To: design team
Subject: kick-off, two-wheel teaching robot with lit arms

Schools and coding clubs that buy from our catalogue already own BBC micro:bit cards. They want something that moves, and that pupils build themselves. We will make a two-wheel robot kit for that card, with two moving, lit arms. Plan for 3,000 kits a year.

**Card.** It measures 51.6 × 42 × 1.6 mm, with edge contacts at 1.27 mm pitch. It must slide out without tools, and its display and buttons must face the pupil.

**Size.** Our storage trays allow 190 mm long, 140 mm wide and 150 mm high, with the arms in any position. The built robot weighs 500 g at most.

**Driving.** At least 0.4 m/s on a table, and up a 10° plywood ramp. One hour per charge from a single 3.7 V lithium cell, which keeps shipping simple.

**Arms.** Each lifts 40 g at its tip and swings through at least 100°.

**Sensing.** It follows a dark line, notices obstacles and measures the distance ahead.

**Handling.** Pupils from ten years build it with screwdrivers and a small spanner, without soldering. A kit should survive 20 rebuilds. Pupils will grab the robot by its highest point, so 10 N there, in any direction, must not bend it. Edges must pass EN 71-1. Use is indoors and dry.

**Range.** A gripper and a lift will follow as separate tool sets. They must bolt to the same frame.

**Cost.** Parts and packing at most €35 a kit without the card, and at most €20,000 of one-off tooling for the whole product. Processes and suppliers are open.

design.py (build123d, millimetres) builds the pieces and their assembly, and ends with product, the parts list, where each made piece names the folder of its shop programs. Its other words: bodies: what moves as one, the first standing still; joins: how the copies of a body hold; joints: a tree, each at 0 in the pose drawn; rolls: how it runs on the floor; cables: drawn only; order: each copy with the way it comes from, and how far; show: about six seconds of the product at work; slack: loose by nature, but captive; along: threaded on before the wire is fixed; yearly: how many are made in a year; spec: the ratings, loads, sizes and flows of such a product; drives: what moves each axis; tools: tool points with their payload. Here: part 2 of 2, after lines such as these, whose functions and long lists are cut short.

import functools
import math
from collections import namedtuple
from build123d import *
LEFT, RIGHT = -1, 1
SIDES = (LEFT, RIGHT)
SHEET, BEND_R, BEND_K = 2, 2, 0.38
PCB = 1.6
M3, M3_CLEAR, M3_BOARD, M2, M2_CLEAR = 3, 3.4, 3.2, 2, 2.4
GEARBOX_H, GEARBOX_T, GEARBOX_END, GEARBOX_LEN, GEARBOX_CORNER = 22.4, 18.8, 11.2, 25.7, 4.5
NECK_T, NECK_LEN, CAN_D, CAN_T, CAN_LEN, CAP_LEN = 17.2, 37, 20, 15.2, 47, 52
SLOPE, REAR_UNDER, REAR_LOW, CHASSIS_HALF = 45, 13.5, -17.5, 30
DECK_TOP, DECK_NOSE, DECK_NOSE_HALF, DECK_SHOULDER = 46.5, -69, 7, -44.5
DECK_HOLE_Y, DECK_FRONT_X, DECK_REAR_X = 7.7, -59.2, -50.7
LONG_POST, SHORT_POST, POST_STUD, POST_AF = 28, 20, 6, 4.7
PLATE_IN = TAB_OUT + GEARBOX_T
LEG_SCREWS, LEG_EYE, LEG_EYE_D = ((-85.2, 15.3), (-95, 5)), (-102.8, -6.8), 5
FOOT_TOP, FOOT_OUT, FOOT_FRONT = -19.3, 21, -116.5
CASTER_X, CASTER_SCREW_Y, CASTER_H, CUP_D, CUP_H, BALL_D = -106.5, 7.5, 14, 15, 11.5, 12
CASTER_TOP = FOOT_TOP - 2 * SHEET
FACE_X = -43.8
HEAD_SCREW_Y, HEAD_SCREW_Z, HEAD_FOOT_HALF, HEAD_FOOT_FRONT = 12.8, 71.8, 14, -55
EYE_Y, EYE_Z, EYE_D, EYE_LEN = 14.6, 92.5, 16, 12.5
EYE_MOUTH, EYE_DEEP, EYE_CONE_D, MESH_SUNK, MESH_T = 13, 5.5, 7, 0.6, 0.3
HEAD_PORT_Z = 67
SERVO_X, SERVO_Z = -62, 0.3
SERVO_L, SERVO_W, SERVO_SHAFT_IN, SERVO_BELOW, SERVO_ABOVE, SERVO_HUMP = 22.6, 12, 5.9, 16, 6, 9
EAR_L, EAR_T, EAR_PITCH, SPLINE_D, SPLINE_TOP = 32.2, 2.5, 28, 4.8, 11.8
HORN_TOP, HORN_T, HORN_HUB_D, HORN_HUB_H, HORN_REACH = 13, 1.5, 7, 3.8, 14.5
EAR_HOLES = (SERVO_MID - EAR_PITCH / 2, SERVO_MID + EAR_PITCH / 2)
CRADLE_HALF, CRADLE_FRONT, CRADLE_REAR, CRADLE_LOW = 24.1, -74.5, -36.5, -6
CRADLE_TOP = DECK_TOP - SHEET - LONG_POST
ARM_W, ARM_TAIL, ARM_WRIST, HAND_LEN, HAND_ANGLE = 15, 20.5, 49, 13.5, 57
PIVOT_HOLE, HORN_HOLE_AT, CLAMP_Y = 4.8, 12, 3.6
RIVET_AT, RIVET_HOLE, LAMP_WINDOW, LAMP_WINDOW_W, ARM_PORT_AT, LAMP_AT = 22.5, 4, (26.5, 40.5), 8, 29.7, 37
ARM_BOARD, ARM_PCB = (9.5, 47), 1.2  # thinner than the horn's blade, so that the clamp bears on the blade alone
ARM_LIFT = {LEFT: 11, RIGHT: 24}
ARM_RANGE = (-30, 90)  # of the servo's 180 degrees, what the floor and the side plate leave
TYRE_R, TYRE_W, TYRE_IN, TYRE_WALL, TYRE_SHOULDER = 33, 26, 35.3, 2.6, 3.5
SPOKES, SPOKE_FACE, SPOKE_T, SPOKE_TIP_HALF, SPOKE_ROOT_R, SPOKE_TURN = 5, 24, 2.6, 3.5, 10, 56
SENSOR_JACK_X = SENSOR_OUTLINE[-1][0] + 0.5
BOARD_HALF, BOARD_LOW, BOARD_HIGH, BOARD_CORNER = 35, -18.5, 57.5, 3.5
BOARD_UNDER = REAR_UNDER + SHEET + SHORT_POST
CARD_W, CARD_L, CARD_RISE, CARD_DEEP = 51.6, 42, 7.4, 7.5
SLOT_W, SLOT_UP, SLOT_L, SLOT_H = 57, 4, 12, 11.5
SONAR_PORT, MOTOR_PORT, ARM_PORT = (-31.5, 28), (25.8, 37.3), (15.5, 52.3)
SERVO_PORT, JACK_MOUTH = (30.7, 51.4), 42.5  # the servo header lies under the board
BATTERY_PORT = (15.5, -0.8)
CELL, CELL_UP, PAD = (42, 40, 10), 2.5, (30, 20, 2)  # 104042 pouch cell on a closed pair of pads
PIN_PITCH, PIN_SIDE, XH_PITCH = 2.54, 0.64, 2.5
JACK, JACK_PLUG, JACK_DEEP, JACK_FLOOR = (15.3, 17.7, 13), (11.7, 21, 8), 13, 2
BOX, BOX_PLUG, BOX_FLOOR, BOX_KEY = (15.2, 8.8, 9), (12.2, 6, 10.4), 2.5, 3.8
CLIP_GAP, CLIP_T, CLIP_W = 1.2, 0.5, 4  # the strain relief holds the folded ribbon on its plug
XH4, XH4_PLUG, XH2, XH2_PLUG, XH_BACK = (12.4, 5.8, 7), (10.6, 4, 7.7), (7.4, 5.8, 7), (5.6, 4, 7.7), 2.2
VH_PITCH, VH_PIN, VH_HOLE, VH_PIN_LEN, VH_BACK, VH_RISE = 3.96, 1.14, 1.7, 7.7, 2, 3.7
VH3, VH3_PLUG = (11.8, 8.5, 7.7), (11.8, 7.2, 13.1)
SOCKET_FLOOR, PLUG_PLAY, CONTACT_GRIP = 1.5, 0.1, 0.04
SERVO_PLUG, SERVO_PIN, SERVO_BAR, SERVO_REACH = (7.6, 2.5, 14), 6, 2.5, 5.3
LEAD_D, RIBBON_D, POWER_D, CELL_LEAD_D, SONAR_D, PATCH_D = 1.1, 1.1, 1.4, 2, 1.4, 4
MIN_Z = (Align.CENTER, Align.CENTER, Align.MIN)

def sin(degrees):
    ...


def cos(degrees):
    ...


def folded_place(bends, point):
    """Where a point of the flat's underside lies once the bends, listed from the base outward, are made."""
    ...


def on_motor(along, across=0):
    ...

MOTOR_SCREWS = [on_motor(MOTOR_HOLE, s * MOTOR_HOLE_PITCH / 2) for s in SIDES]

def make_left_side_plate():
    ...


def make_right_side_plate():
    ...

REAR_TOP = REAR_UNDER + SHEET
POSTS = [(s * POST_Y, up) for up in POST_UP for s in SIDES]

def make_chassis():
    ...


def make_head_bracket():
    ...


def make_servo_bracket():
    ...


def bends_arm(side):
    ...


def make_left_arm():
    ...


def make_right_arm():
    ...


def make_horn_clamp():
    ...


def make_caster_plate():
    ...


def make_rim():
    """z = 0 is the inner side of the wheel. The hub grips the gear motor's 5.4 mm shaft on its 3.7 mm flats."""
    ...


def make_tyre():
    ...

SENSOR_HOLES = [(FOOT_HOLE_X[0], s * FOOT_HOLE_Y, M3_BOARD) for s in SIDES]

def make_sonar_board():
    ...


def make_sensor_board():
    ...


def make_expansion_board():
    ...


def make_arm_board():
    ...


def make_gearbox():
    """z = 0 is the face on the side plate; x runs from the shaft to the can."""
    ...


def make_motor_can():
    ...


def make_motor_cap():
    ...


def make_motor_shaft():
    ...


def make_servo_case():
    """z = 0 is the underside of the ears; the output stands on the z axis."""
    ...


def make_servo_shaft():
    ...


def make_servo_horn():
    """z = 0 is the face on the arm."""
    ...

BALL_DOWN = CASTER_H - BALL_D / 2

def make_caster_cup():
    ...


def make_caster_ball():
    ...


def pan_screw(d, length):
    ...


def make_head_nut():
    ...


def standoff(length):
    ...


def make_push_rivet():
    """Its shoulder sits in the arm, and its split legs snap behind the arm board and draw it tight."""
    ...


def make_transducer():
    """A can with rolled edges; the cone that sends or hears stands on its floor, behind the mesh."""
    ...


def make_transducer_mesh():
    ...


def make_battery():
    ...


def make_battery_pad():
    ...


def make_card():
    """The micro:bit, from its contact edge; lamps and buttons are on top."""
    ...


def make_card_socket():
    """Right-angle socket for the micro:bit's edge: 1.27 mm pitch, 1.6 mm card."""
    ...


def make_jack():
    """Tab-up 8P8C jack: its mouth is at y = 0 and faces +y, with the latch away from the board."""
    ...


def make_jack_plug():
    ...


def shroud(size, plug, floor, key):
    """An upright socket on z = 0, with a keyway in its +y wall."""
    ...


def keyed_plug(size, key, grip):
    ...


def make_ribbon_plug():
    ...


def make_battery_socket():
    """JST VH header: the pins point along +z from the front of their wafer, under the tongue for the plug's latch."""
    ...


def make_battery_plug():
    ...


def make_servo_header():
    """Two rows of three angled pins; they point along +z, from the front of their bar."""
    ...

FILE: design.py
def make_servo_plug():
    with BuildPart() as plug:
        Box(*SERVO_PLUG, align=MIN_Z)
        chamfer(plug.edges().filter_by(Axis.Z).group_by(Axis.Y)[-1], 0.5)
        with GridLocations(PIN_PITCH, 0, 3, 1):
            Box(PIN_SIDE - CONTACT_GRIP, PIN_SIDE - CONTACT_GRIP, SERVO_PIN + 1, align=MIN_Z, mode=Mode.SUBTRACT)
    return plug.part


# ---------------------------------------------------------------- places
# The nose stands a little high, on its ball.
BALL_AT = (CASTER_X, 0, CASTER_TOP - BALL_DOWN)
PITCH = math.degrees(math.atan2(-BALL_AT[2], -CASTER_X) - math.asin((TYRE_R - BALL_D / 2) / math.hypot(CASTER_X, BALL_AT[2])))
FRAME = Pos(0, 0, TYRE_R) * Rot(0, PITCH, 0)
REAR = FRAME * Plane(origin=(0, 0, 0), x_dir=(0, 1, 0), z_dir=(sin(SLOPE), 0, cos(SLOPE))).location
FACE = FRAME * Plane(origin=(FACE_X, 0, 0), x_dir=(0, 1, 0), z_dir=(1, 0, 0)).location
FLIP = Rot(0, 180, 0)
BOARD_LOWER, BOARD_UPPER = REAR * Pos(0, 0, BOARD_UNDER), REAR * Pos(0, 0, BOARD_UNDER + PCB)
SENSOR_UPPER = FRAME * Pos(0, 0, FOOT_TOP + PCB)


def outward(side, x, y, z, heading=0):
    """A place on that side with z pointing outward, and x turned up from the rear by heading."""
    return FRAME * Plane(origin=(x, side * y, z), x_dir=(cos(heading), 0, sin(heading)), z_dir=(0, side, 0)).location


MOTOR = {s: outward(s, 0, PLATE_IN, 0, 180 - SLOPE) for s in SIDES}
SHAFT = {s: outward(s, 0, PLATE_IN, 0, SPOKE_TURN) for s in SIDES}
WHEEL = {s: outward(s, 0, TYRE_IN, 0, SPOKE_TURN) for s in SIDES}
SERVO = {s: outward(s, SERVO_X, CRADLE_HALF, SERVO_Z) for s in SIDES}
ARM = {s: outward(s, SERVO_X, CRADLE_HALF + HORN_TOP, SERVO_Z, 180 - ARM_LIFT[s]) for s in SIDES}

# Sockets; plugs leave them along +z, and the modular jacks along +y
JACKS = [SENSOR_UPPER * Pos(SENSOR_JACK_X, 0) * Rot(0, 0, -90), BOARD_LOWER * Pos(0, JACK_MOUTH) * FLIP]
BOXES = [*(ARM[s] * Pos(ARM_PORT_AT, 0, -ARM_PCB) * FLIP * Rot(0, 0, 90) for s in SIDES), *(BOARD_LOWER * Pos(s * ARM_PORT[0], ARM_PORT[1]) * FLIP for s in SIDES)]
ANGLED = Pos(0, -XH_BACK, XH4[1] / 2) * Rot(90, 0, 0)
SONAR_SOCKETS = [FACE * Pos(0, HEAD_PORT_Z, PCB) * ANGLED, BOARD_UPPER * Pos(*SONAR_PORT) * Rot(0, 0, -90)]
POWER_SOCKETS = [BOARD_LOWER * Pos(s * MOTOR_PORT[0], MOTOR_PORT[1]) * FLIP * Rot(0, 0, -90 * s) * ANGLED for s in SIDES]
BATTERY_SOCKET = BOARD_UPPER * Pos(*BATTERY_PORT) * Pos(0, VH_BACK - VH3[2], VH_RISE) * Rot(90, 0, 0)
SERVO_HEADER = BOARD_LOWER * Pos(SERVO_PORT[0], SERVO_PORT[1] + SERVO_REACH, -PIN_PITCH) * FLIP * Rot(-90, 0, 0)
SERVO_PLUGS = [SERVO_HEADER * Pos(0, -s * PIN_PITCH / 2) for s in SIDES]


# ---------------------------------------------------------------- cables
def spot(place, point=(0, 0, 0)):
    return (place * Pos(*point)).position


def way(place, direction=(0, 0, 1)):
    return (spot(place, direction) - place.position).normalized()


def via(point, heading, across=(0, 1, 0), pitch=None, place=FRAME, body="frame", layer=0):
    """A station of a lead, whose cores lie side by side along across; layer moves it square to them."""
    ahead, side = way(place, heading), way(place, across)
    side = (side - ahead * side.dot(ahead)).normalized()
    return body, spot(place, point) + ahead.cross(side) * layer, ahead, side, pitch


def lead(d, colours, stations):
    return [{"d": d, "finish": f"{colour} plastic",
             "through": [[body, point + side * (k - (len(colours) - 1) / 2) * (pitch or d + 0.1), ahead] for body, point, ahead, side, pitch in stations]}
            for k, colour in enumerate(colours)]


UP, DOWN, AFT, FORE = (0, 0, 1), (0, 0, -1), (1, 0, 0), (-1, 0, 0)
XH_TOP = (0, 0, SOCKET_FLOOR + XH4_PLUG[2])
PLUG_END = (0, JACK_PLUG[1] - JACK_DEEP, JACK_FLOOR + JACK_PLUG[2] / 2)
RIBBON_OUT = (0, BOX_PLUG[1] / 2, BOX_FLOOR + BOX_PLUG[2] - 2)
RIBBON_CLIP = BOX_FLOOR + BOX_PLUG[2] + CLIP_GAP / 2
RIBBON_FOLD = ((RIBBON_OUT, 1), ((0, RIBBON_OUT[1], RIBBON_CLIP), -1), ((0, -CLIP_W / 2, RIBBON_CLIP), -1))
NAMES = {LEFT: "left", RIGHT: "right"}


def patch_cable():
    return lead(PATCH_D, ["black"], [via(PLUG_END, (0, 1, 0), AFT, place=JACKS[0]), via((-36, 0, 5.8), UP), via((-36, 0, 47.8), UP),
                                     via((-23.6, 0, 60.2), AFT), via(PLUG_END, (0, -1, 0), AFT, place=JACKS[1])])


def sonar_lead():
    """It joins pin 1 to pin 1."""
    return lead(SONAR_D, ["black"] * 4, [
        via(XH_TOP, UP, FORE, XH_PITCH, SONAR_SOCKETS[0]), via((-39.3, -9, 49.8), (0, -1, 0), UP, 1.5), via((-34, -18, 57), (0.6, -0.2, 1), (0, 1, 0.3)),
        via((-27, -19, 71), UP), via((-32.5, -20, 77.5), FORE), via((-38, -20.5, 71), DOWN), via((-30, -22, 63.5), AFT),
        via((-16, -24, 70), (1, -0.1, 0.4)), via((-1, -27, 72.5), (1, -0.2, -0.1)), via((14.5, -31, 60), (0.1, 0, -1), (-1, 1, 0), 1.8),
        via(XH_TOP, DOWN, FORE, XH_PITCH, SONAR_SOCKETS[1])])


def ribbon(s):
    """It joins pin 1 to pin 1. At each end it is folded back under the plug's strain relief; its bow inside the arch pays out as the arm goes down."""
    arm, k = f"{NAMES[s]} arm", SIDES.index(s)
    return lead(RIBBON_D, ["#b4b2c4"] * 6, [
        *(via(point, (0, heading, 0), (s, 0, 0), place=BOXES[k], body=arm) for point, heading in RIBBON_FOLD),
        via((-79, s * 21, 16), (1, s * 0.2, 0.8), (0, s, 0.2)), via((-68, s * 24.5, 22), (1, s * 0.3, 0), (0, s * 0.85, -0.5)),
        via((-60, s * 26, 19.5), (1, 0, -0.3), (0, s * 0.75, -0.65)), via((-53, s * 21, 18.2), (0.4, -s * 0.9, 0), (0.9, s * 0.4, 0)),
        via((-47, s * 12.5, 23), (0, -s * 0.3, 1), (1, -s * 0.3, 0)), via((-54, s * 12.5, 35), UP, (0.6, -s, 0)), via((-46, s * 11.5, 41.5), (1, 0, 0.1), (0, -s, 0)),
        via((-38.5, s * 11.3, 45.5), (1, 0, 1), (0, -s, 0)), via((s * ARM_PORT[0], 59.5, BOARD_UNDER - RIBBON_CLIP - 2), (0, -0.5, 1), (-s, 0, 0), place=REAR),
        *(via((0, -y, z), (0, heading, 0), (s, 0, 0), place=BOXES[2 + k]) for (_, y, z), heading in RIBBON_FOLD[::-1])])


def servo_lead(s):
    """Its spare length hangs in a loop behind the head."""
    x, y, layer = SERVO_X - SERVO_SHAFT_IN, CRADLE_HALF - SERVO_BELOW + 3, s * 0.65
    return lead(LEAD_D, ["#6b3226", "#d8282c", "#f28a1e"], [
        via((x, s * y, SERVO_Z), FORE, UP), via((x - 3.7, s * (y - 3.7), SERVO_Z), (0, -s, 0), UP), via((x, s * (y - 7.4), SERVO_Z), AFT, UP),
        via((-54, s * 3.5, SERVO_Z + 1), AFT, UP), via((-44, s * 4, 15), UP, FORE), via((-42, s * 4.6, 34), (0.2, 0, 1)), via((-36, s * 4.6, 45.5), (0.7, 0, 1)),
        via((-28, s * 4.6 - 1, 62), (0.2, -0.1, 1)), via((-25, -11, 72), (0.1, -1, 0), AFT, layer=layer), via((-21.5, -28, 64), (0.1, -0.7, -0.7), AFT, layer=layer),
        via((-17.5, -36.5, 48), DOWN, (0, -1, 0), layer=layer), via((-22, -37, 41.5), FORE, (0, -1, 0), layer=layer), via((-26.5, -35, 48), (0, 0.3, 1), (0, -1, 0), layer=layer),
        via((-31, -16, 63), (-0.1, 1, 0.3), AFT, layer=layer), via((-33, 12, 62.5), (0, 1, 0), AFT, layer=layer), via((-35, 26, 64.5), (-0.1, 0.7, 0.7), (0.7, -0.6, 0.3), layer=layer),
        via((SERVO_PORT[0], 75.5, BOARD_UNDER - 7), UP, FORE, place=REAR, layer=layer),
        via((0, 0, SERVO_PLUG[2]), DOWN, AFT, PIN_PITCH, SERVO_PLUGS[SIDES.index(s)])])


def motor_lead(s):
    """Both motors are wired alike: red runs from the same tag to pin 1."""
    x, z = on_motor((CAN_LEN + CAP_LEN) / 2)
    y = PLATE_IN - (GEARBOX_T + CAN_T) / 2
    return lead(POWER_D, ["#d8282c", "black"][::-s], [
        via((x, s * y, z), (0, -s, 0), (-1, 0, -1), 4), via((x + 0.5, s * (y - 4.8), z + 5), UP, FORE), via((-33.5, s * 12, 46.5), (0, s * 0.8, 1), FORE),
        via((-29, s * 24, 51), (0.5, s, 0), DOWN), via((-20, s * 36, 48), (1, s * 0.9, -0.3), DOWN), via((-9, s * 44, 47.5), (1, 0, 0.2), DOWN),
        via(XH_TOP, DOWN, (-s, 0, 0), XH_PITCH, POWER_SOCKETS[SIDES.index(s)])])


def battery_lead():
    """Red and black of 18 AWG; beside them the thin core of the cell's thermistor."""
    middle, colours = REAR_TOP + PAD[2] + CELL[2] / 2, ["#d8282c", "black", "black"]
    stations = [via((BATTERY_PORT[0], CELL_UP - CELL[1] / 2, middle), (0, -1, 0), AFT, CELL_LEAD_D + 0.2, REAR),
                via((BATTERY_PORT[0], BOARD_LOW - 9.5, 31.5), UP, AFT, CELL_LEAD_D + 0.2, REAR), via((0, 0, VH3_PLUG[2]), DOWN, AFT, VH_PITCH, BATTERY_SOCKET)]
    return [*lead(CELL_LEAD_D, colours, stations)[:2], lead(LEAD_D, colours, stations)[2]]


if __name__ == "__main__":
    gearbox, can, cap, shaft, rim, tyre = make_gearbox(), make_motor_can(), make_motor_cap(), make_motor_shaft(), make_rim(), make_tyre()
    servo, spline, horn, clamp = make_servo_case(), make_servo_shaft(), make_servo_horn(), make_horn_clamp()
    arm_board, rivet = make_arm_board(), make_push_rivet()
    long_post, short_post, eye, mesh = standoff(LONG_POST), standoff(SHORT_POST), make_transducer(), make_transducer_mesh()
    jack, jack_plug, servo_plug = make_jack(), make_jack_plug(), make_servo_plug()
    box, box_plug = shroud(BOX, BOX_PLUG, BOX_FLOOR, BOX_KEY), make_ribbon_plug()
    xh, xh_plug = shroud(XH4, XH4_PLUG, SOCKET_FLOOR, 6), keyed_plug(XH4_PLUG, 6, 2.4)
    power, power_plug = shroud(XH2, XH2_PLUG, SOCKET_FLOOR, 2), keyed_plug(XH2_PLUG, 2, 1.8)
    assembly = Compound(children=[
        REAR * Pos(0, 0, REAR_UNDER) * make_chassis(),  # Chassis-1
        outward(LEFT, 0, PLATE_IN, 0) * make_left_side_plate(),  # Left side plate-1
        outward(LEFT, 0, -PLATE_IN - SHEET, 0) * make_right_side_plate(),  # Right side plate-1
        *[outward(LEFT, x, SHEET, z) * pan_screw(M3, 5) for x, z in LEG_SCREWS],  # Leg screw
        *[MOTOR[s] * gearbox for s in SIDES],  # Gearbox
        *[MOTOR[s] * can for s in SIDES],  # Motor can
        *[MOTOR[s] * cap for s in SIDES],  # Motor end cap
        *[SHAFT[s] * shaft for s in SIDES],  # Motor shaft
        *[outward(s, x, PLATE_IN + SHEET, z) * pan_screw(M3, 25) for s in SIDES for x, z in MOTOR_SCREWS],  # Motor screw
        *[WHEEL[s] * rim for s in SIDES],  # Rim
        *[WHEEL[s] * Pos(0, 0, TYRE_W / 2) * tyre for s in SIDES],  # Tyre
        FRAME * Pos(0, 0, CRADLE_TOP - SHEET) * make_servo_bracket(),  # Servo bracket-1
        *[FRAME * Pos(DECK_FRONT_X, s * DECK_HOLE_Y, CRADLE_TOP) * long_post for s in SIDES],  # Long standoff
        *[FRAME * Pos(x, s * DECK_HOLE_Y, DECK_TOP + z) * pan_screw(M3, 6) for x, z in ((DECK_FRONT_X, 0), (DECK_REAR_X, SHEET)) for s in SIDES],  # Deck screw
        *[SERVO[s] * servo for s in SIDES],  # Servo case
        *[ARM[s] * Pos(0, 0, -HORN_TOP) * spline for s in SIDES],  # Servo shaft
        *[SERVO[s] * Pos(x, 0, EAR_T) * pan_screw(M2, 5) for s in SIDES for x in EAR_HOLES],  # Servo screw
        *[ARM[s] * horn for s in SIDES],  # Servo horn
        *[ARM[s] * pan_screw(M2, 5) for s in SIDES],  # Horn screw
        ARM[LEFT] * make_left_arm(),  # Left arm-1
        ARM[RIGHT] * make_right_arm(),  # Right arm-1
        *[ARM[s] * Pos(0, 0, -HORN_T - SHEET) * clamp for s in SIDES],  # Horn clamp
        *[ARM[s] * Pos(HORN_HOLE_AT, k * CLAMP_Y, -HORN_T - SHEET) * FLIP * pan_screw(M3, 6) for s in SIDES for k in SIDES],  # Clamp screw
        *[ARM[s] * Pos(0, 0, -ARM_PCB) * arm_board for s in SIDES],  # Arm board
        *[ARM[s] * Pos(RIVET_AT, 0, SHEET) * rivet for s in SIDES],  # Push rivet
        FACE * FLIP * make_head_bracket(),  # Head bracket-1
        FACE * make_sonar_board(),  # Sonar board-1
        *[FACE * Pos(s * EYE_Y, EYE_Z) * FLIP * eye for s in SIDES],  # Transducer
        *[FACE * Pos(s * EYE_Y, EYE_Z, MESH_SUNK + MESH_T - EYE_LEN) * FLIP * mesh for s in SIDES],  # Transducer mesh
        *[FACE * Pos(s * HEAD_SCREW_Y, HEAD_SCREW_Z, -SHEET) * FLIP * pan_screw(M3, 10) for s in SIDES],  # Head screw
        *[FACE * Pos(s * HEAD_SCREW_Y, HEAD_SCREW_Z, PCB) * make_head_nut() for s in SIDES],  # Head nut
        *[REAR * Pos(*p, REAR_TOP) * Rot(0, 0, 90) * short_post for p in POSTS],  # Short standoff
        REAR * Pos(0, CELL_UP, REAR_TOP) * make_battery_pad(),  # Battery pad-1
        REAR * Pos(0, CELL_UP, REAR_TOP + PAD[2]) * make_battery(),  # Battery-1
        BOARD_LOWER * make_expansion_board(),  # Expansion board-1
        *[BOARD_UPPER * Pos(*p) * pan_screw(M3, 6) for p in POSTS],  # Board screw
        BOARD_UPPER * Pos(0, SLOT_UP) * make_card_socket(),  # Card socket-1
        BOARD_UPPER * Pos(0, SLOT_UP + SLOT_L - CARD_DEEP, CARD_RISE) * make_card(),  # Controller card-1
        FRAME * Pos(0, 0, FOOT_TOP) * make_sensor_board(),  # Sensor board-1
        FRAME * Pos(0, 0, CASTER_TOP) * make_caster_plate(),  # Caster plate-1
        *[SENSOR_UPPER * Pos(x, y) * pan_screw(M3, 6) for x, y, _ in SENSOR_HOLES],  # Foot screw
        FRAME * Pos(CASTER_X, 0, CASTER_TOP) * make_caster_cup(),  # Caster cup-1
        FRAME * Pos(*BALL_AT) * make_caster_ball(),  # Caster ball-1
        *[FRAME * Pos(CASTER_X, s * CASTER_SCREW_Y, CASTER_TOP + SHEET) * pan_screw(M2, 6) for s in SIDES],  # Caster screw
        *[place * jack for place in JACKS],  # Modular jack
        *[place * Pos(0, -JACK_DEEP, JACK_FLOOR) * jack_plug for place in JACKS],  # Modular plug
        *[place * box for place in BOXES],  # Box header
        *[place * Pos(0, 0, BOX_FLOOR) * box_plug for place in BOXES],  # Ribbon plug
        SONAR_SOCKETS[0] * xh,  # Head socket-1
        SONAR_SOCKETS[1] * xh,  # Sonar socket-1
        *[place * Pos(0, 0, SOCKET_FLOOR) * xh_plug for place in SONAR_SOCKETS],  # Sonar plug
        *[place * power for place in POWER_SOCKETS],  # Power socket
        *[place * Pos(0, 0, SOCKET_FLOOR) * power_plug for place in POWER_SOCKETS],  # Power plug
        BATTERY_SOCKET * make_battery_socket(),  # Battery socket-1
        BATTERY_SOCKET * make_battery_plug(),  # Battery plug-1
        SERVO_HEADER * make_servo_header(),  # Servo header-1
        *[place * servo_plug for place in SERVO_PLUGS],  # Servo plug
    ])

BLUE = "#18a8dc anodised aluminium"
GEAR_MOTOR = "TT gear motor 1:48, 3 to 6 V, 1.1 A stall, single shaft"
MICRO_SERVO = "SG90 micro servo 4.8 V, 0.13 N m, 180 degrees"
CASTER = "ball caster with 12 mm steel ball"
TRANSDUCER = "ultrasonic transducer 40 kHz, 16 mm"


def made(folder, material, finish):
    return {"folder": folder, "material": material, "finish": finish}


def bought(name, finish, material, grams, threads=()):
    return {"bought": name, "finish": finish, "material": material, "grams": grams, **({"threads": list(threads)} if threads else {})}


def thread(male, d, start, end):
    return {"male": male, "d": d, "pitch": {M3: 0.5, M2: 0.4}[d], "from": start, "to": end}


def post_threads(length):
    return [thread(True, M3, [0, 0, 0], [0, 0, -POST_STUD]), thread(False, M3, [0, 0, length], [0, 0, length - POST_STUD - 1])]


PIECES = {
    **{name: made(name.lower().replace(" ", "_"), "aluminium 5052-H32", BLUE)
       for name in ("Chassis", "Left side plate", "Right side plate", "Servo bracket", "Head bracket", "Left arm", "Right arm", "Horn clamp", "Caster plate")},
    **{name: made(name.lower().replace(" ", "_"), "FR4", "black plastic") for name in ("Expansion board", "Sensor board", "Sonar board", "Arm board")},
    "Rim": made("rim", "ABS", "chrome"),
    "Tyre": made("tyre", "rubber NR", "black rubber"),
    "Gearbox": bought(GEAR_MOTOR, "#e3c320 plastic", "ABS", 11),
    "Motor can": bought(GEAR_MOTOR, "zinc steel", "steel DC01", 15),
    "Motor end cap": bought(GEAR_MOTOR, "black plastic", "PA6", 2),
    "Motor shaft": bought(GEAR_MOTOR, "white plastic", "acetal (POM)", 2),
    "Servo case": bought(MICRO_SERVO, "#1c2fb0 plastic", "PC", 8.5),
    "Servo shaft": bought(MICRO_SERVO, "white plastic", "acetal (POM)", 0.5, [thread(False, M2, [0, 0, SPLINE_TOP], [0, 0, SPLINE_TOP - 5])]),
    "Servo horn": bought("double servo horn, 20 teeth", "white plastic", "PA6", 0.3),
    "Caster cup": bought(CASTER, "white plastic", "PA6", 1.5, [thread(False, M2, [0, s * CASTER_SCREW_Y, 0], [0, s * CASTER_SCREW_Y, -6]) for s in SIDES]),
    "Caster ball": bought(CASTER, "chrome", "bearing steel 100Cr6", 7.1),
    "Long standoff": bought("hexagon standoff M3x28+6", "brass", "brass C360", 4.4, post_threads(LONG_POST)),
    "Short standoff": bought("hexagon standoff M3x20+6", "brass", "brass C360", 3.1, post_threads(SHORT_POST)),
    "Push rivet": bought("nylon push rivet 3 mm with shoulder", "black plastic", "PA6", 0.1),
    "Transducer": bought(TRANSDUCER, "aluminium", "aluminium 5052-H32", 2),
    "Transducer mesh": bought(TRANSDUCER, "black plastic", "stainless steel 304", 0.1),
    "Battery": bought("lithium polymer battery 104042, 3.7 V 1800 mAh, 5 C, with 8 A protection board and 10 k thermistor, three leads", "aluminium", "aluminium 5052-H32", 35),
    "Battery pad": bought("pair of self-adhesive hook-and-loop pads 30 x 20", "black plastic", "PA6", 0.8),
    "Controller card": bought("BBC micro:bit controller card 3.3 V", "black plastic", "FR4", 8),
    "Card socket": bought("edge connector for micro:bit, 40 contacts, right angle", "#33353c plastic", "PBT-GF30", 7),
    "Modular jack": bought("RJ45 8P8C jack, right angle, tab up", "black plastic", "PBT-GF30", 3),
    "Modular plug": bought("RJ45 8P8C plug", "black plastic", "PC", 1.5),
    "Box header": bought("IDC box header 2 x 3, 2.54 mm", "black plastic", "PBT-GF30", 1),
    "Ribbon plug": bought("IDC plug 2 x 3, 2.54 mm, with low steel strain relief", "black plastic", "PBT-GF30", 1),
    "Head socket": bought("JST XH socket, 4 pins, right angle", "white plastic", "PA6", 0.5),
    "Sonar socket": bought("JST XH socket, 4 pins, upright", "white plastic", "PA6", 0.5),
    "Sonar plug": bought("JST XH plug, 4 pins", "white plastic", "PA6", 0.4),
    "Power socket": bought("JST XH socket, 2 pins, right angle, 3 A", "white plastic", "PA6", 0.2),
    "Power plug": bought("JST XH plug, 2 pins, 3 A", "white plastic", "PA6", 0.2),
    "Battery socket": bought("JST VH socket, 3 pins, right angle, 10 A", "white plastic", "PA6", 1.2),
    "Battery plug": bought("JST VH plug, 3 pins, 10 A", "white plastic", "PA6", 1.2),
    "Servo header": bought("pin header 2 x 3, 2.54 mm, right angle", "black plastic", "PBT-GF30", 0.5),
    "Servo plug": bought("servo plug, 3 pins, 2.54 mm", "black plastic", "PA6", 0.4),
    # Threads in the 2 mm sheet have four turns and strip at 1 kN: M3 is tightened to 0.3 N m (500 N), M2 to 0.1 N m, and a nylon patch locks each screw;
    **{name: {"bought": size, "finish": "nickel steel"} for name, size in (
        ("Leg screw", "ISO7045 M3x5"), ("Clamp screw", "ISO7045 M3x6"), ("Deck screw", "ISO7045 M3x6"), ("Board screw", "ISO7045 M3x6"),
        ("Foot screw", "ISO7045 M3x6"), ("Head screw", "ISO7045 M3x10"), ("Motor screw", "ISO7045 M3x25"), ("Horn screw", "ISO7045 M2x5"),
        ("Caster screw", "ISO7045 M2x6"), ("Servo screw", "ISO7045 M2x5"), ("Head nut", "ISO4032 M3"))},
}


def copies(name, *numbers):
    return [f"{name}-{k}" for k in numbers]


def put(names, place=FRAME, direction=UP, travel=30):
    return {"put": [names] if isinstance(names, str) else names, "from": way(place, direction), "travel": travel}


def first(name):
    return {"put": [name]}


def arm_copies(s, k):
    return [f"{NAMES[s].title()} arm-1", *(f"{name}-{k}" for name in ("Servo shaft", "Servo horn", "Horn screw", "Horn clamp", "Arm board", "Push rivet", "Box header", "Ribbon plug")),
            *copies("Clamp screw", 2 * k - 1, 2 * k)]


def drive_steps(s, k):
    """The gearbox's peg and hook locate it on the side plate, and the two go onto the chassis as one."""
    motor = [f"{name}-{k}" for name in ("Gearbox", "Motor can", "Motor end cap", "Motor shaft")]
    return [{"group": f"{NAMES[s]} drive", "steps": [first(f"{NAMES[s].title()} side plate-1"), put(motor, MOTOR[s], DOWN, 15)]},
            put(f"@{NAMES[s]} drive", MOTOR[s], travel=50), put(copies("Motor screw", 2 * k - 1, 2 * k), MOTOR[s])]


def servo_steps(s, k):
    return [put([f"Servo case-{k}", f"Servo shaft-{k}"], SERVO[s]), put(copies("Servo screw", 2 * k - 1, 2 * k), SERVO[s], travel=15)]


def arm_steps(s, k):
    inward = functools.partial(put, place=ARM[s], direction=DOWN, travel=20)
    return [{"group": f"{NAMES[s]} lamp", "steps": [first(f"Arm board-{k}"), inward(f"Box header-{k}")]},
            {"group": f"{NAMES[s]} arm", "steps": [
                first(f"{NAMES[s].title()} arm-1"), inward(f"@{NAMES[s]} lamp"), put(f"Push rivet-{k}", ARM[s], travel=10),
                *(inward(f"{name}-{k}") for name in ("Servo horn", "Horn clamp")), inward(copies("Clamp screw", 2 * k - 1, 2 * k))]},
            put(f"@{NAMES[s]} arm", ARM[s], travel=40), put(f"Horn screw-{k}", ARM[s], travel=10), inward(f"Ribbon plug-{k}", travel=8)]


def wheel_steps(s, k):
    return [{"group": f"{NAMES[s]} wheel", "steps": [first(f"Rim-{k}"), put(f"Tyre-{k}", WHEEL[s], DOWN, 35)]}, put(f"@{NAMES[s]} wheel", WHEEL[s])]


HANDS = ((LEFT, 1), (RIGHT, 2))

SOLDERED = {"Sonar board-1": ["Transducer-1", "Transducer-2", "Head socket-1"], "Sensor board-1": ["Modular jack-1"],
            "Arm board-1": ["Box header-1"], "Arm board-2": ["Box header-2"],
            "Expansion board-1": ["Card socket-1", "Modular jack-2", "Box header-3", "Box header-4", "Sonar socket-1", "Servo header-1", "Battery socket-1", *copies("Power socket", 1, 2)]}
PLUGGED = {**{f"{plug}-{k + 1}": f"{socket}-{k + 1}" for plug, socket, count in (("Modular plug", "Modular jack", 2), ("Ribbon plug", "Box header", 4), ("Power plug", "Power socket", 2))
              for k in range(count)},
           "Sonar plug-1": "Head socket-1", "Sonar plug-2": "Sonar socket-1", "Servo plug-1": "Servo header-1", "Servo plug-2": "Servo header-1",
           "Battery plug-1": "Battery socket-1", "Controller card-1": "Card socket-1"}

product = {
    "name": "HelloBot",
    "yearly": 3000,
    "pieces": PIECES,
    "bodies": {"frame": ["Chassis-1"],
               **{f"{NAMES[s]} wheel": [f"Motor shaft-{k}", f"Rim-{k}", f"Tyre-{k}"] for s, k in HANDS},
               **{f"{NAMES[s]} arm": arm_copies(s, k) for s, k in HANDS},
               "caster ball": ["Caster ball-1"]},
    "joins": [*([f"Rim-{k}", f"Motor shaft-{k}", "press"] for _, k in HANDS),
              *([f"Push rivet-{k}", f"Arm board-{k}", "snap"] for _, k in HANDS),
              *([part, board, "solder"] for board, parts in SOLDERED.items() for part in parts),
              # Plugs and card pull out by hand: contact springs hold them, the modular and battery plugs a latch too
              *([plug, socket, "press"] for plug, socket in PLUGGED.items()),
              # One pad is stuck to each; the two part at their hooks to change the cell
              ["Battery pad-1", "Chassis-1", "glue"], ["Battery pad-1", "Battery-1", "glue"]],
    "joints": [*({"name": f"{NAMES[s]} wheel", "type": "hinge", "on": "frame", "moves": f"{NAMES[s]} wheel", "at": spot(MOTOR[s]), "axis": [0, -1, 0]} for s in SIDES),
               *({"name": f"{NAMES[s]} arm", "type": "hinge", "on": "frame", "moves": f"{NAMES[s]} arm", "at": spot(SERVO[s], (0, 0, SERVO_HUMP)), "axis": [0, 1, 0],
                  "range": [end - ARM_LIFT[s] for end in ARM_RANGE]} for s in SIDES),
               {"name": "caster", "type": "ball", "on": "frame", "moves": "caster ball", "at": spot(FRAME, BALL_AT), "axis": [0, -1, 0], "slack": True}],
    "drives": [*({"joint": f"{NAMES[s]} wheel", "by": [f"Gearbox-{k}", f"Motor shaft-{k}"], "rated": 0.02, "peak": 0.05, "speed": 840} for s, k in HANDS),
               *({"joint": f"{NAMES[s]} arm", "by": [f"Servo case-{k}", f"Servo shaft-{k}"], "rated": 0.045, "peak": 0.13, "speed": 500} for s, k in HANDS)],
    "tools": [{"on": f"{NAMES[s].title()} arm-1", "at": spot(ARM[s] * folded_place(bends_arm(s), (ARM_WRIST + HAND_LEN - 1, 0))), "payload_kg": 0.04} for s in SIDES],
    "rolls": {"along": [-1, 0, 0], "wheels": [*([f"{NAMES[s]} wheel", f"Tyre-{k}"] for s, k in HANDS), ["caster.turn", "Caster ball-1"]]},
    # Rails
    #   BAT   3.7 V from the protected cell, 1.5 A at work, 5.6 A with all four motors stalled and all lamps lit: 18 AWG lead, 10 A plug, 7 A fuse F1 against shorts;
    #         the micro USB socket charges the cell through U1 at 0.3 A, while SW1 is off and the cell's thermistor reads 0 to 45 C
    #   VSW   BAT behind the slide switch SW1 and its transistor Q1 (13 milliohms), the only stop: it cuts the motors, the servos and all logic
    #   VM    VSW behind the resettable fuse F2, which holds 1.1 A and trips by 1.95 A, so that it cuts back two wheels that stay blocked (2.2 A)
    #   +5V   boost converter U2 on VSW, 2.3 A from 3 V, with 220 uF at the servo header: servos 1.3 A, sensor board 0.45 A, sonar 0.05 A
    #   +3V3  regulator U3 on VSW, 0.6 A: PWM chip U4, radio module U6, input chip U7, infrared receiver U8, buzzer, arm boards,
    #         and the controller card through the diode D7, so that a card on its USB lead feeds nothing in the robot
    # Loads
    #   wheel motors, 1.1 A stall each: H-bridge U5 (4 A peak a side, from 1.65 V) on VM, from four channels of U4; red and black leads to J3 and J4;
    #         U5 limits each to 1.1 A, so that a reversal gives no more than the stall torque
    #   arm servos, 0.65 A stall each, with their own potentiometers and drivers: +5V and two channels of U4; three-core leads to J5
    #   arm lamps and touch chips: six channels of U4 and two inputs of U7; six-core ribbons to J6 and J7
    #   sonar: P14 and P15 of the card; four-core lead to J8
    #   line sensors on P1 and P2, obstacle sensors on two inputs of U7, floor lamps after the body lamps on P16; patch cable to J9
    #   on the expansion board: buzzer on P0, infrared receiver on P8, radio module on P12 and P13, body lamps on VSW and P16, U4 and U7 on I2C
    #   the pins of the card's display and buttons stay free
    # The ribbons and servo leads are flat cables, drawn core by core
    "cables": [*patch_cable(), *sonar_lead(), *battery_lead(), *(core for s in SIDES for make in (ribbon, servo_lead, motor_lead) for core in make(s))],
    "order": [
        first("Chassis-1"),
        *(step for hand in HANDS for step in drive_steps(*hand)),
        put(copies("Leg screw", 1, 2), MOTOR[LEFT]),
        {"group": "servo block", "steps": [first("Servo bracket-1"), put(copies("Long standoff", 1, 2)), *(step for hand in HANDS for step in servo_steps(*hand))]},
        put("@servo block", direction=DOWN, travel=80), put(copies("Deck screw", 1, 2)),
        put("Head bracket-1"), put(copies("Deck screw", 3, 4), travel=15),
        {"group": "sonar", "steps": [first("Sonar board-1"), *(put([f"Transducer-{k}", f"Transducer mesh-{k}"], FACE, DOWN) for k in (1, 2)),
                                     put("Head socket-1", FACE), put("Sonar plug-1", SONAR_SOCKETS[0], travel=15)]},
        put("@sonar", FACE), put(copies("Head screw", 1, 2), FACE, DOWN), put(copies("Head nut", 1, 2), FACE, travel=15),
        put(copies("Short standoff", 1, 2, 3, 4), REAR), put("Battery pad-1", REAR), put("Battery-1", REAR),
        {"group": "expansion board", "steps": [
            first("Expansion board-1"), put(["Card socket-1", "Sonar socket-1", "Battery socket-1"], REAR),
            put(["Modular jack-2", "Servo header-1", *copies("Box header", 3, 4), *copies("Power socket", 1, 2)], REAR, DOWN),
            put("Modular plug-2", JACKS[1], (0, 1, 0), 35), put(copies("Ribbon plug", 3, 4), REAR, DOWN, 15)]},
        put("@expansion board", REAR, travel=50), put(copies("Board screw", 1, 2, 3, 4), REAR, travel=20),
        *(put(f"Servo plug-{k}", SERVO_HEADER, travel=8) for _, k in HANDS),
        *(put(f"Power plug-{k + 1}", place, travel=12) for k, place in enumerate(POWER_SOCKETS)),
        put("Sonar plug-2", REAR, travel=15), put("Battery plug-1", BATTERY_SOCKET, travel=12),
        {"put": ["Controller card-1"], "path": [way(REAR, (0, 1, 0)) * (CARD_DEEP + 2), way(REAR) * 30]},
        *(step for hand in HANDS for step in arm_steps(*hand)),
        # The frame stands on the caster, whose two screw heads are pilots in the feet; one hand then holds the sensor board, and the other drives its screws
        {"group": "caster", "steps": [first("Caster plate-1"), put(["Caster cup-1", "Caster ball-1"], direction=DOWN), put(copies("Caster screw", 1, 2))]},
        put("@caster", direction=DOWN),
        {"group": "sensor board", "steps": [first("Sensor board-1"), put("Modular jack-1")]},
        {"put": ["@sensor board"], "path": [way(FRAME, AFT) * 26, way(FRAME, DOWN) * 30]},
        put(copies("Foot screw", 1, 2), travel=15), put("Modular plug-1", direction=AFT, travel=15),
        *(step for hand in HANDS for step in wheel_steps(*hand))],
    "show": [{"light": True, "seconds": 0.4},
             {"move": {"roll": 140, "left arm": 20, "right arm": -20}, "seconds": 1.6},
             {"move": {"left arm": 72, "right arm": 62}, "seconds": 0.8},
             {"move": {"left arm": -25, "right arm": 45}, "seconds": 0.8},
             {"move": {"left arm": 55, "right arm": -35}, "seconds": 0.8},
             {"move": {"roll": 0, "left arm": 0, "right arm": 0}, "seconds": 1.6}],
    "spec": {"size": [170, 120, 135], "grams": 450, "volts": 3.7, "run_hours": 1},
}
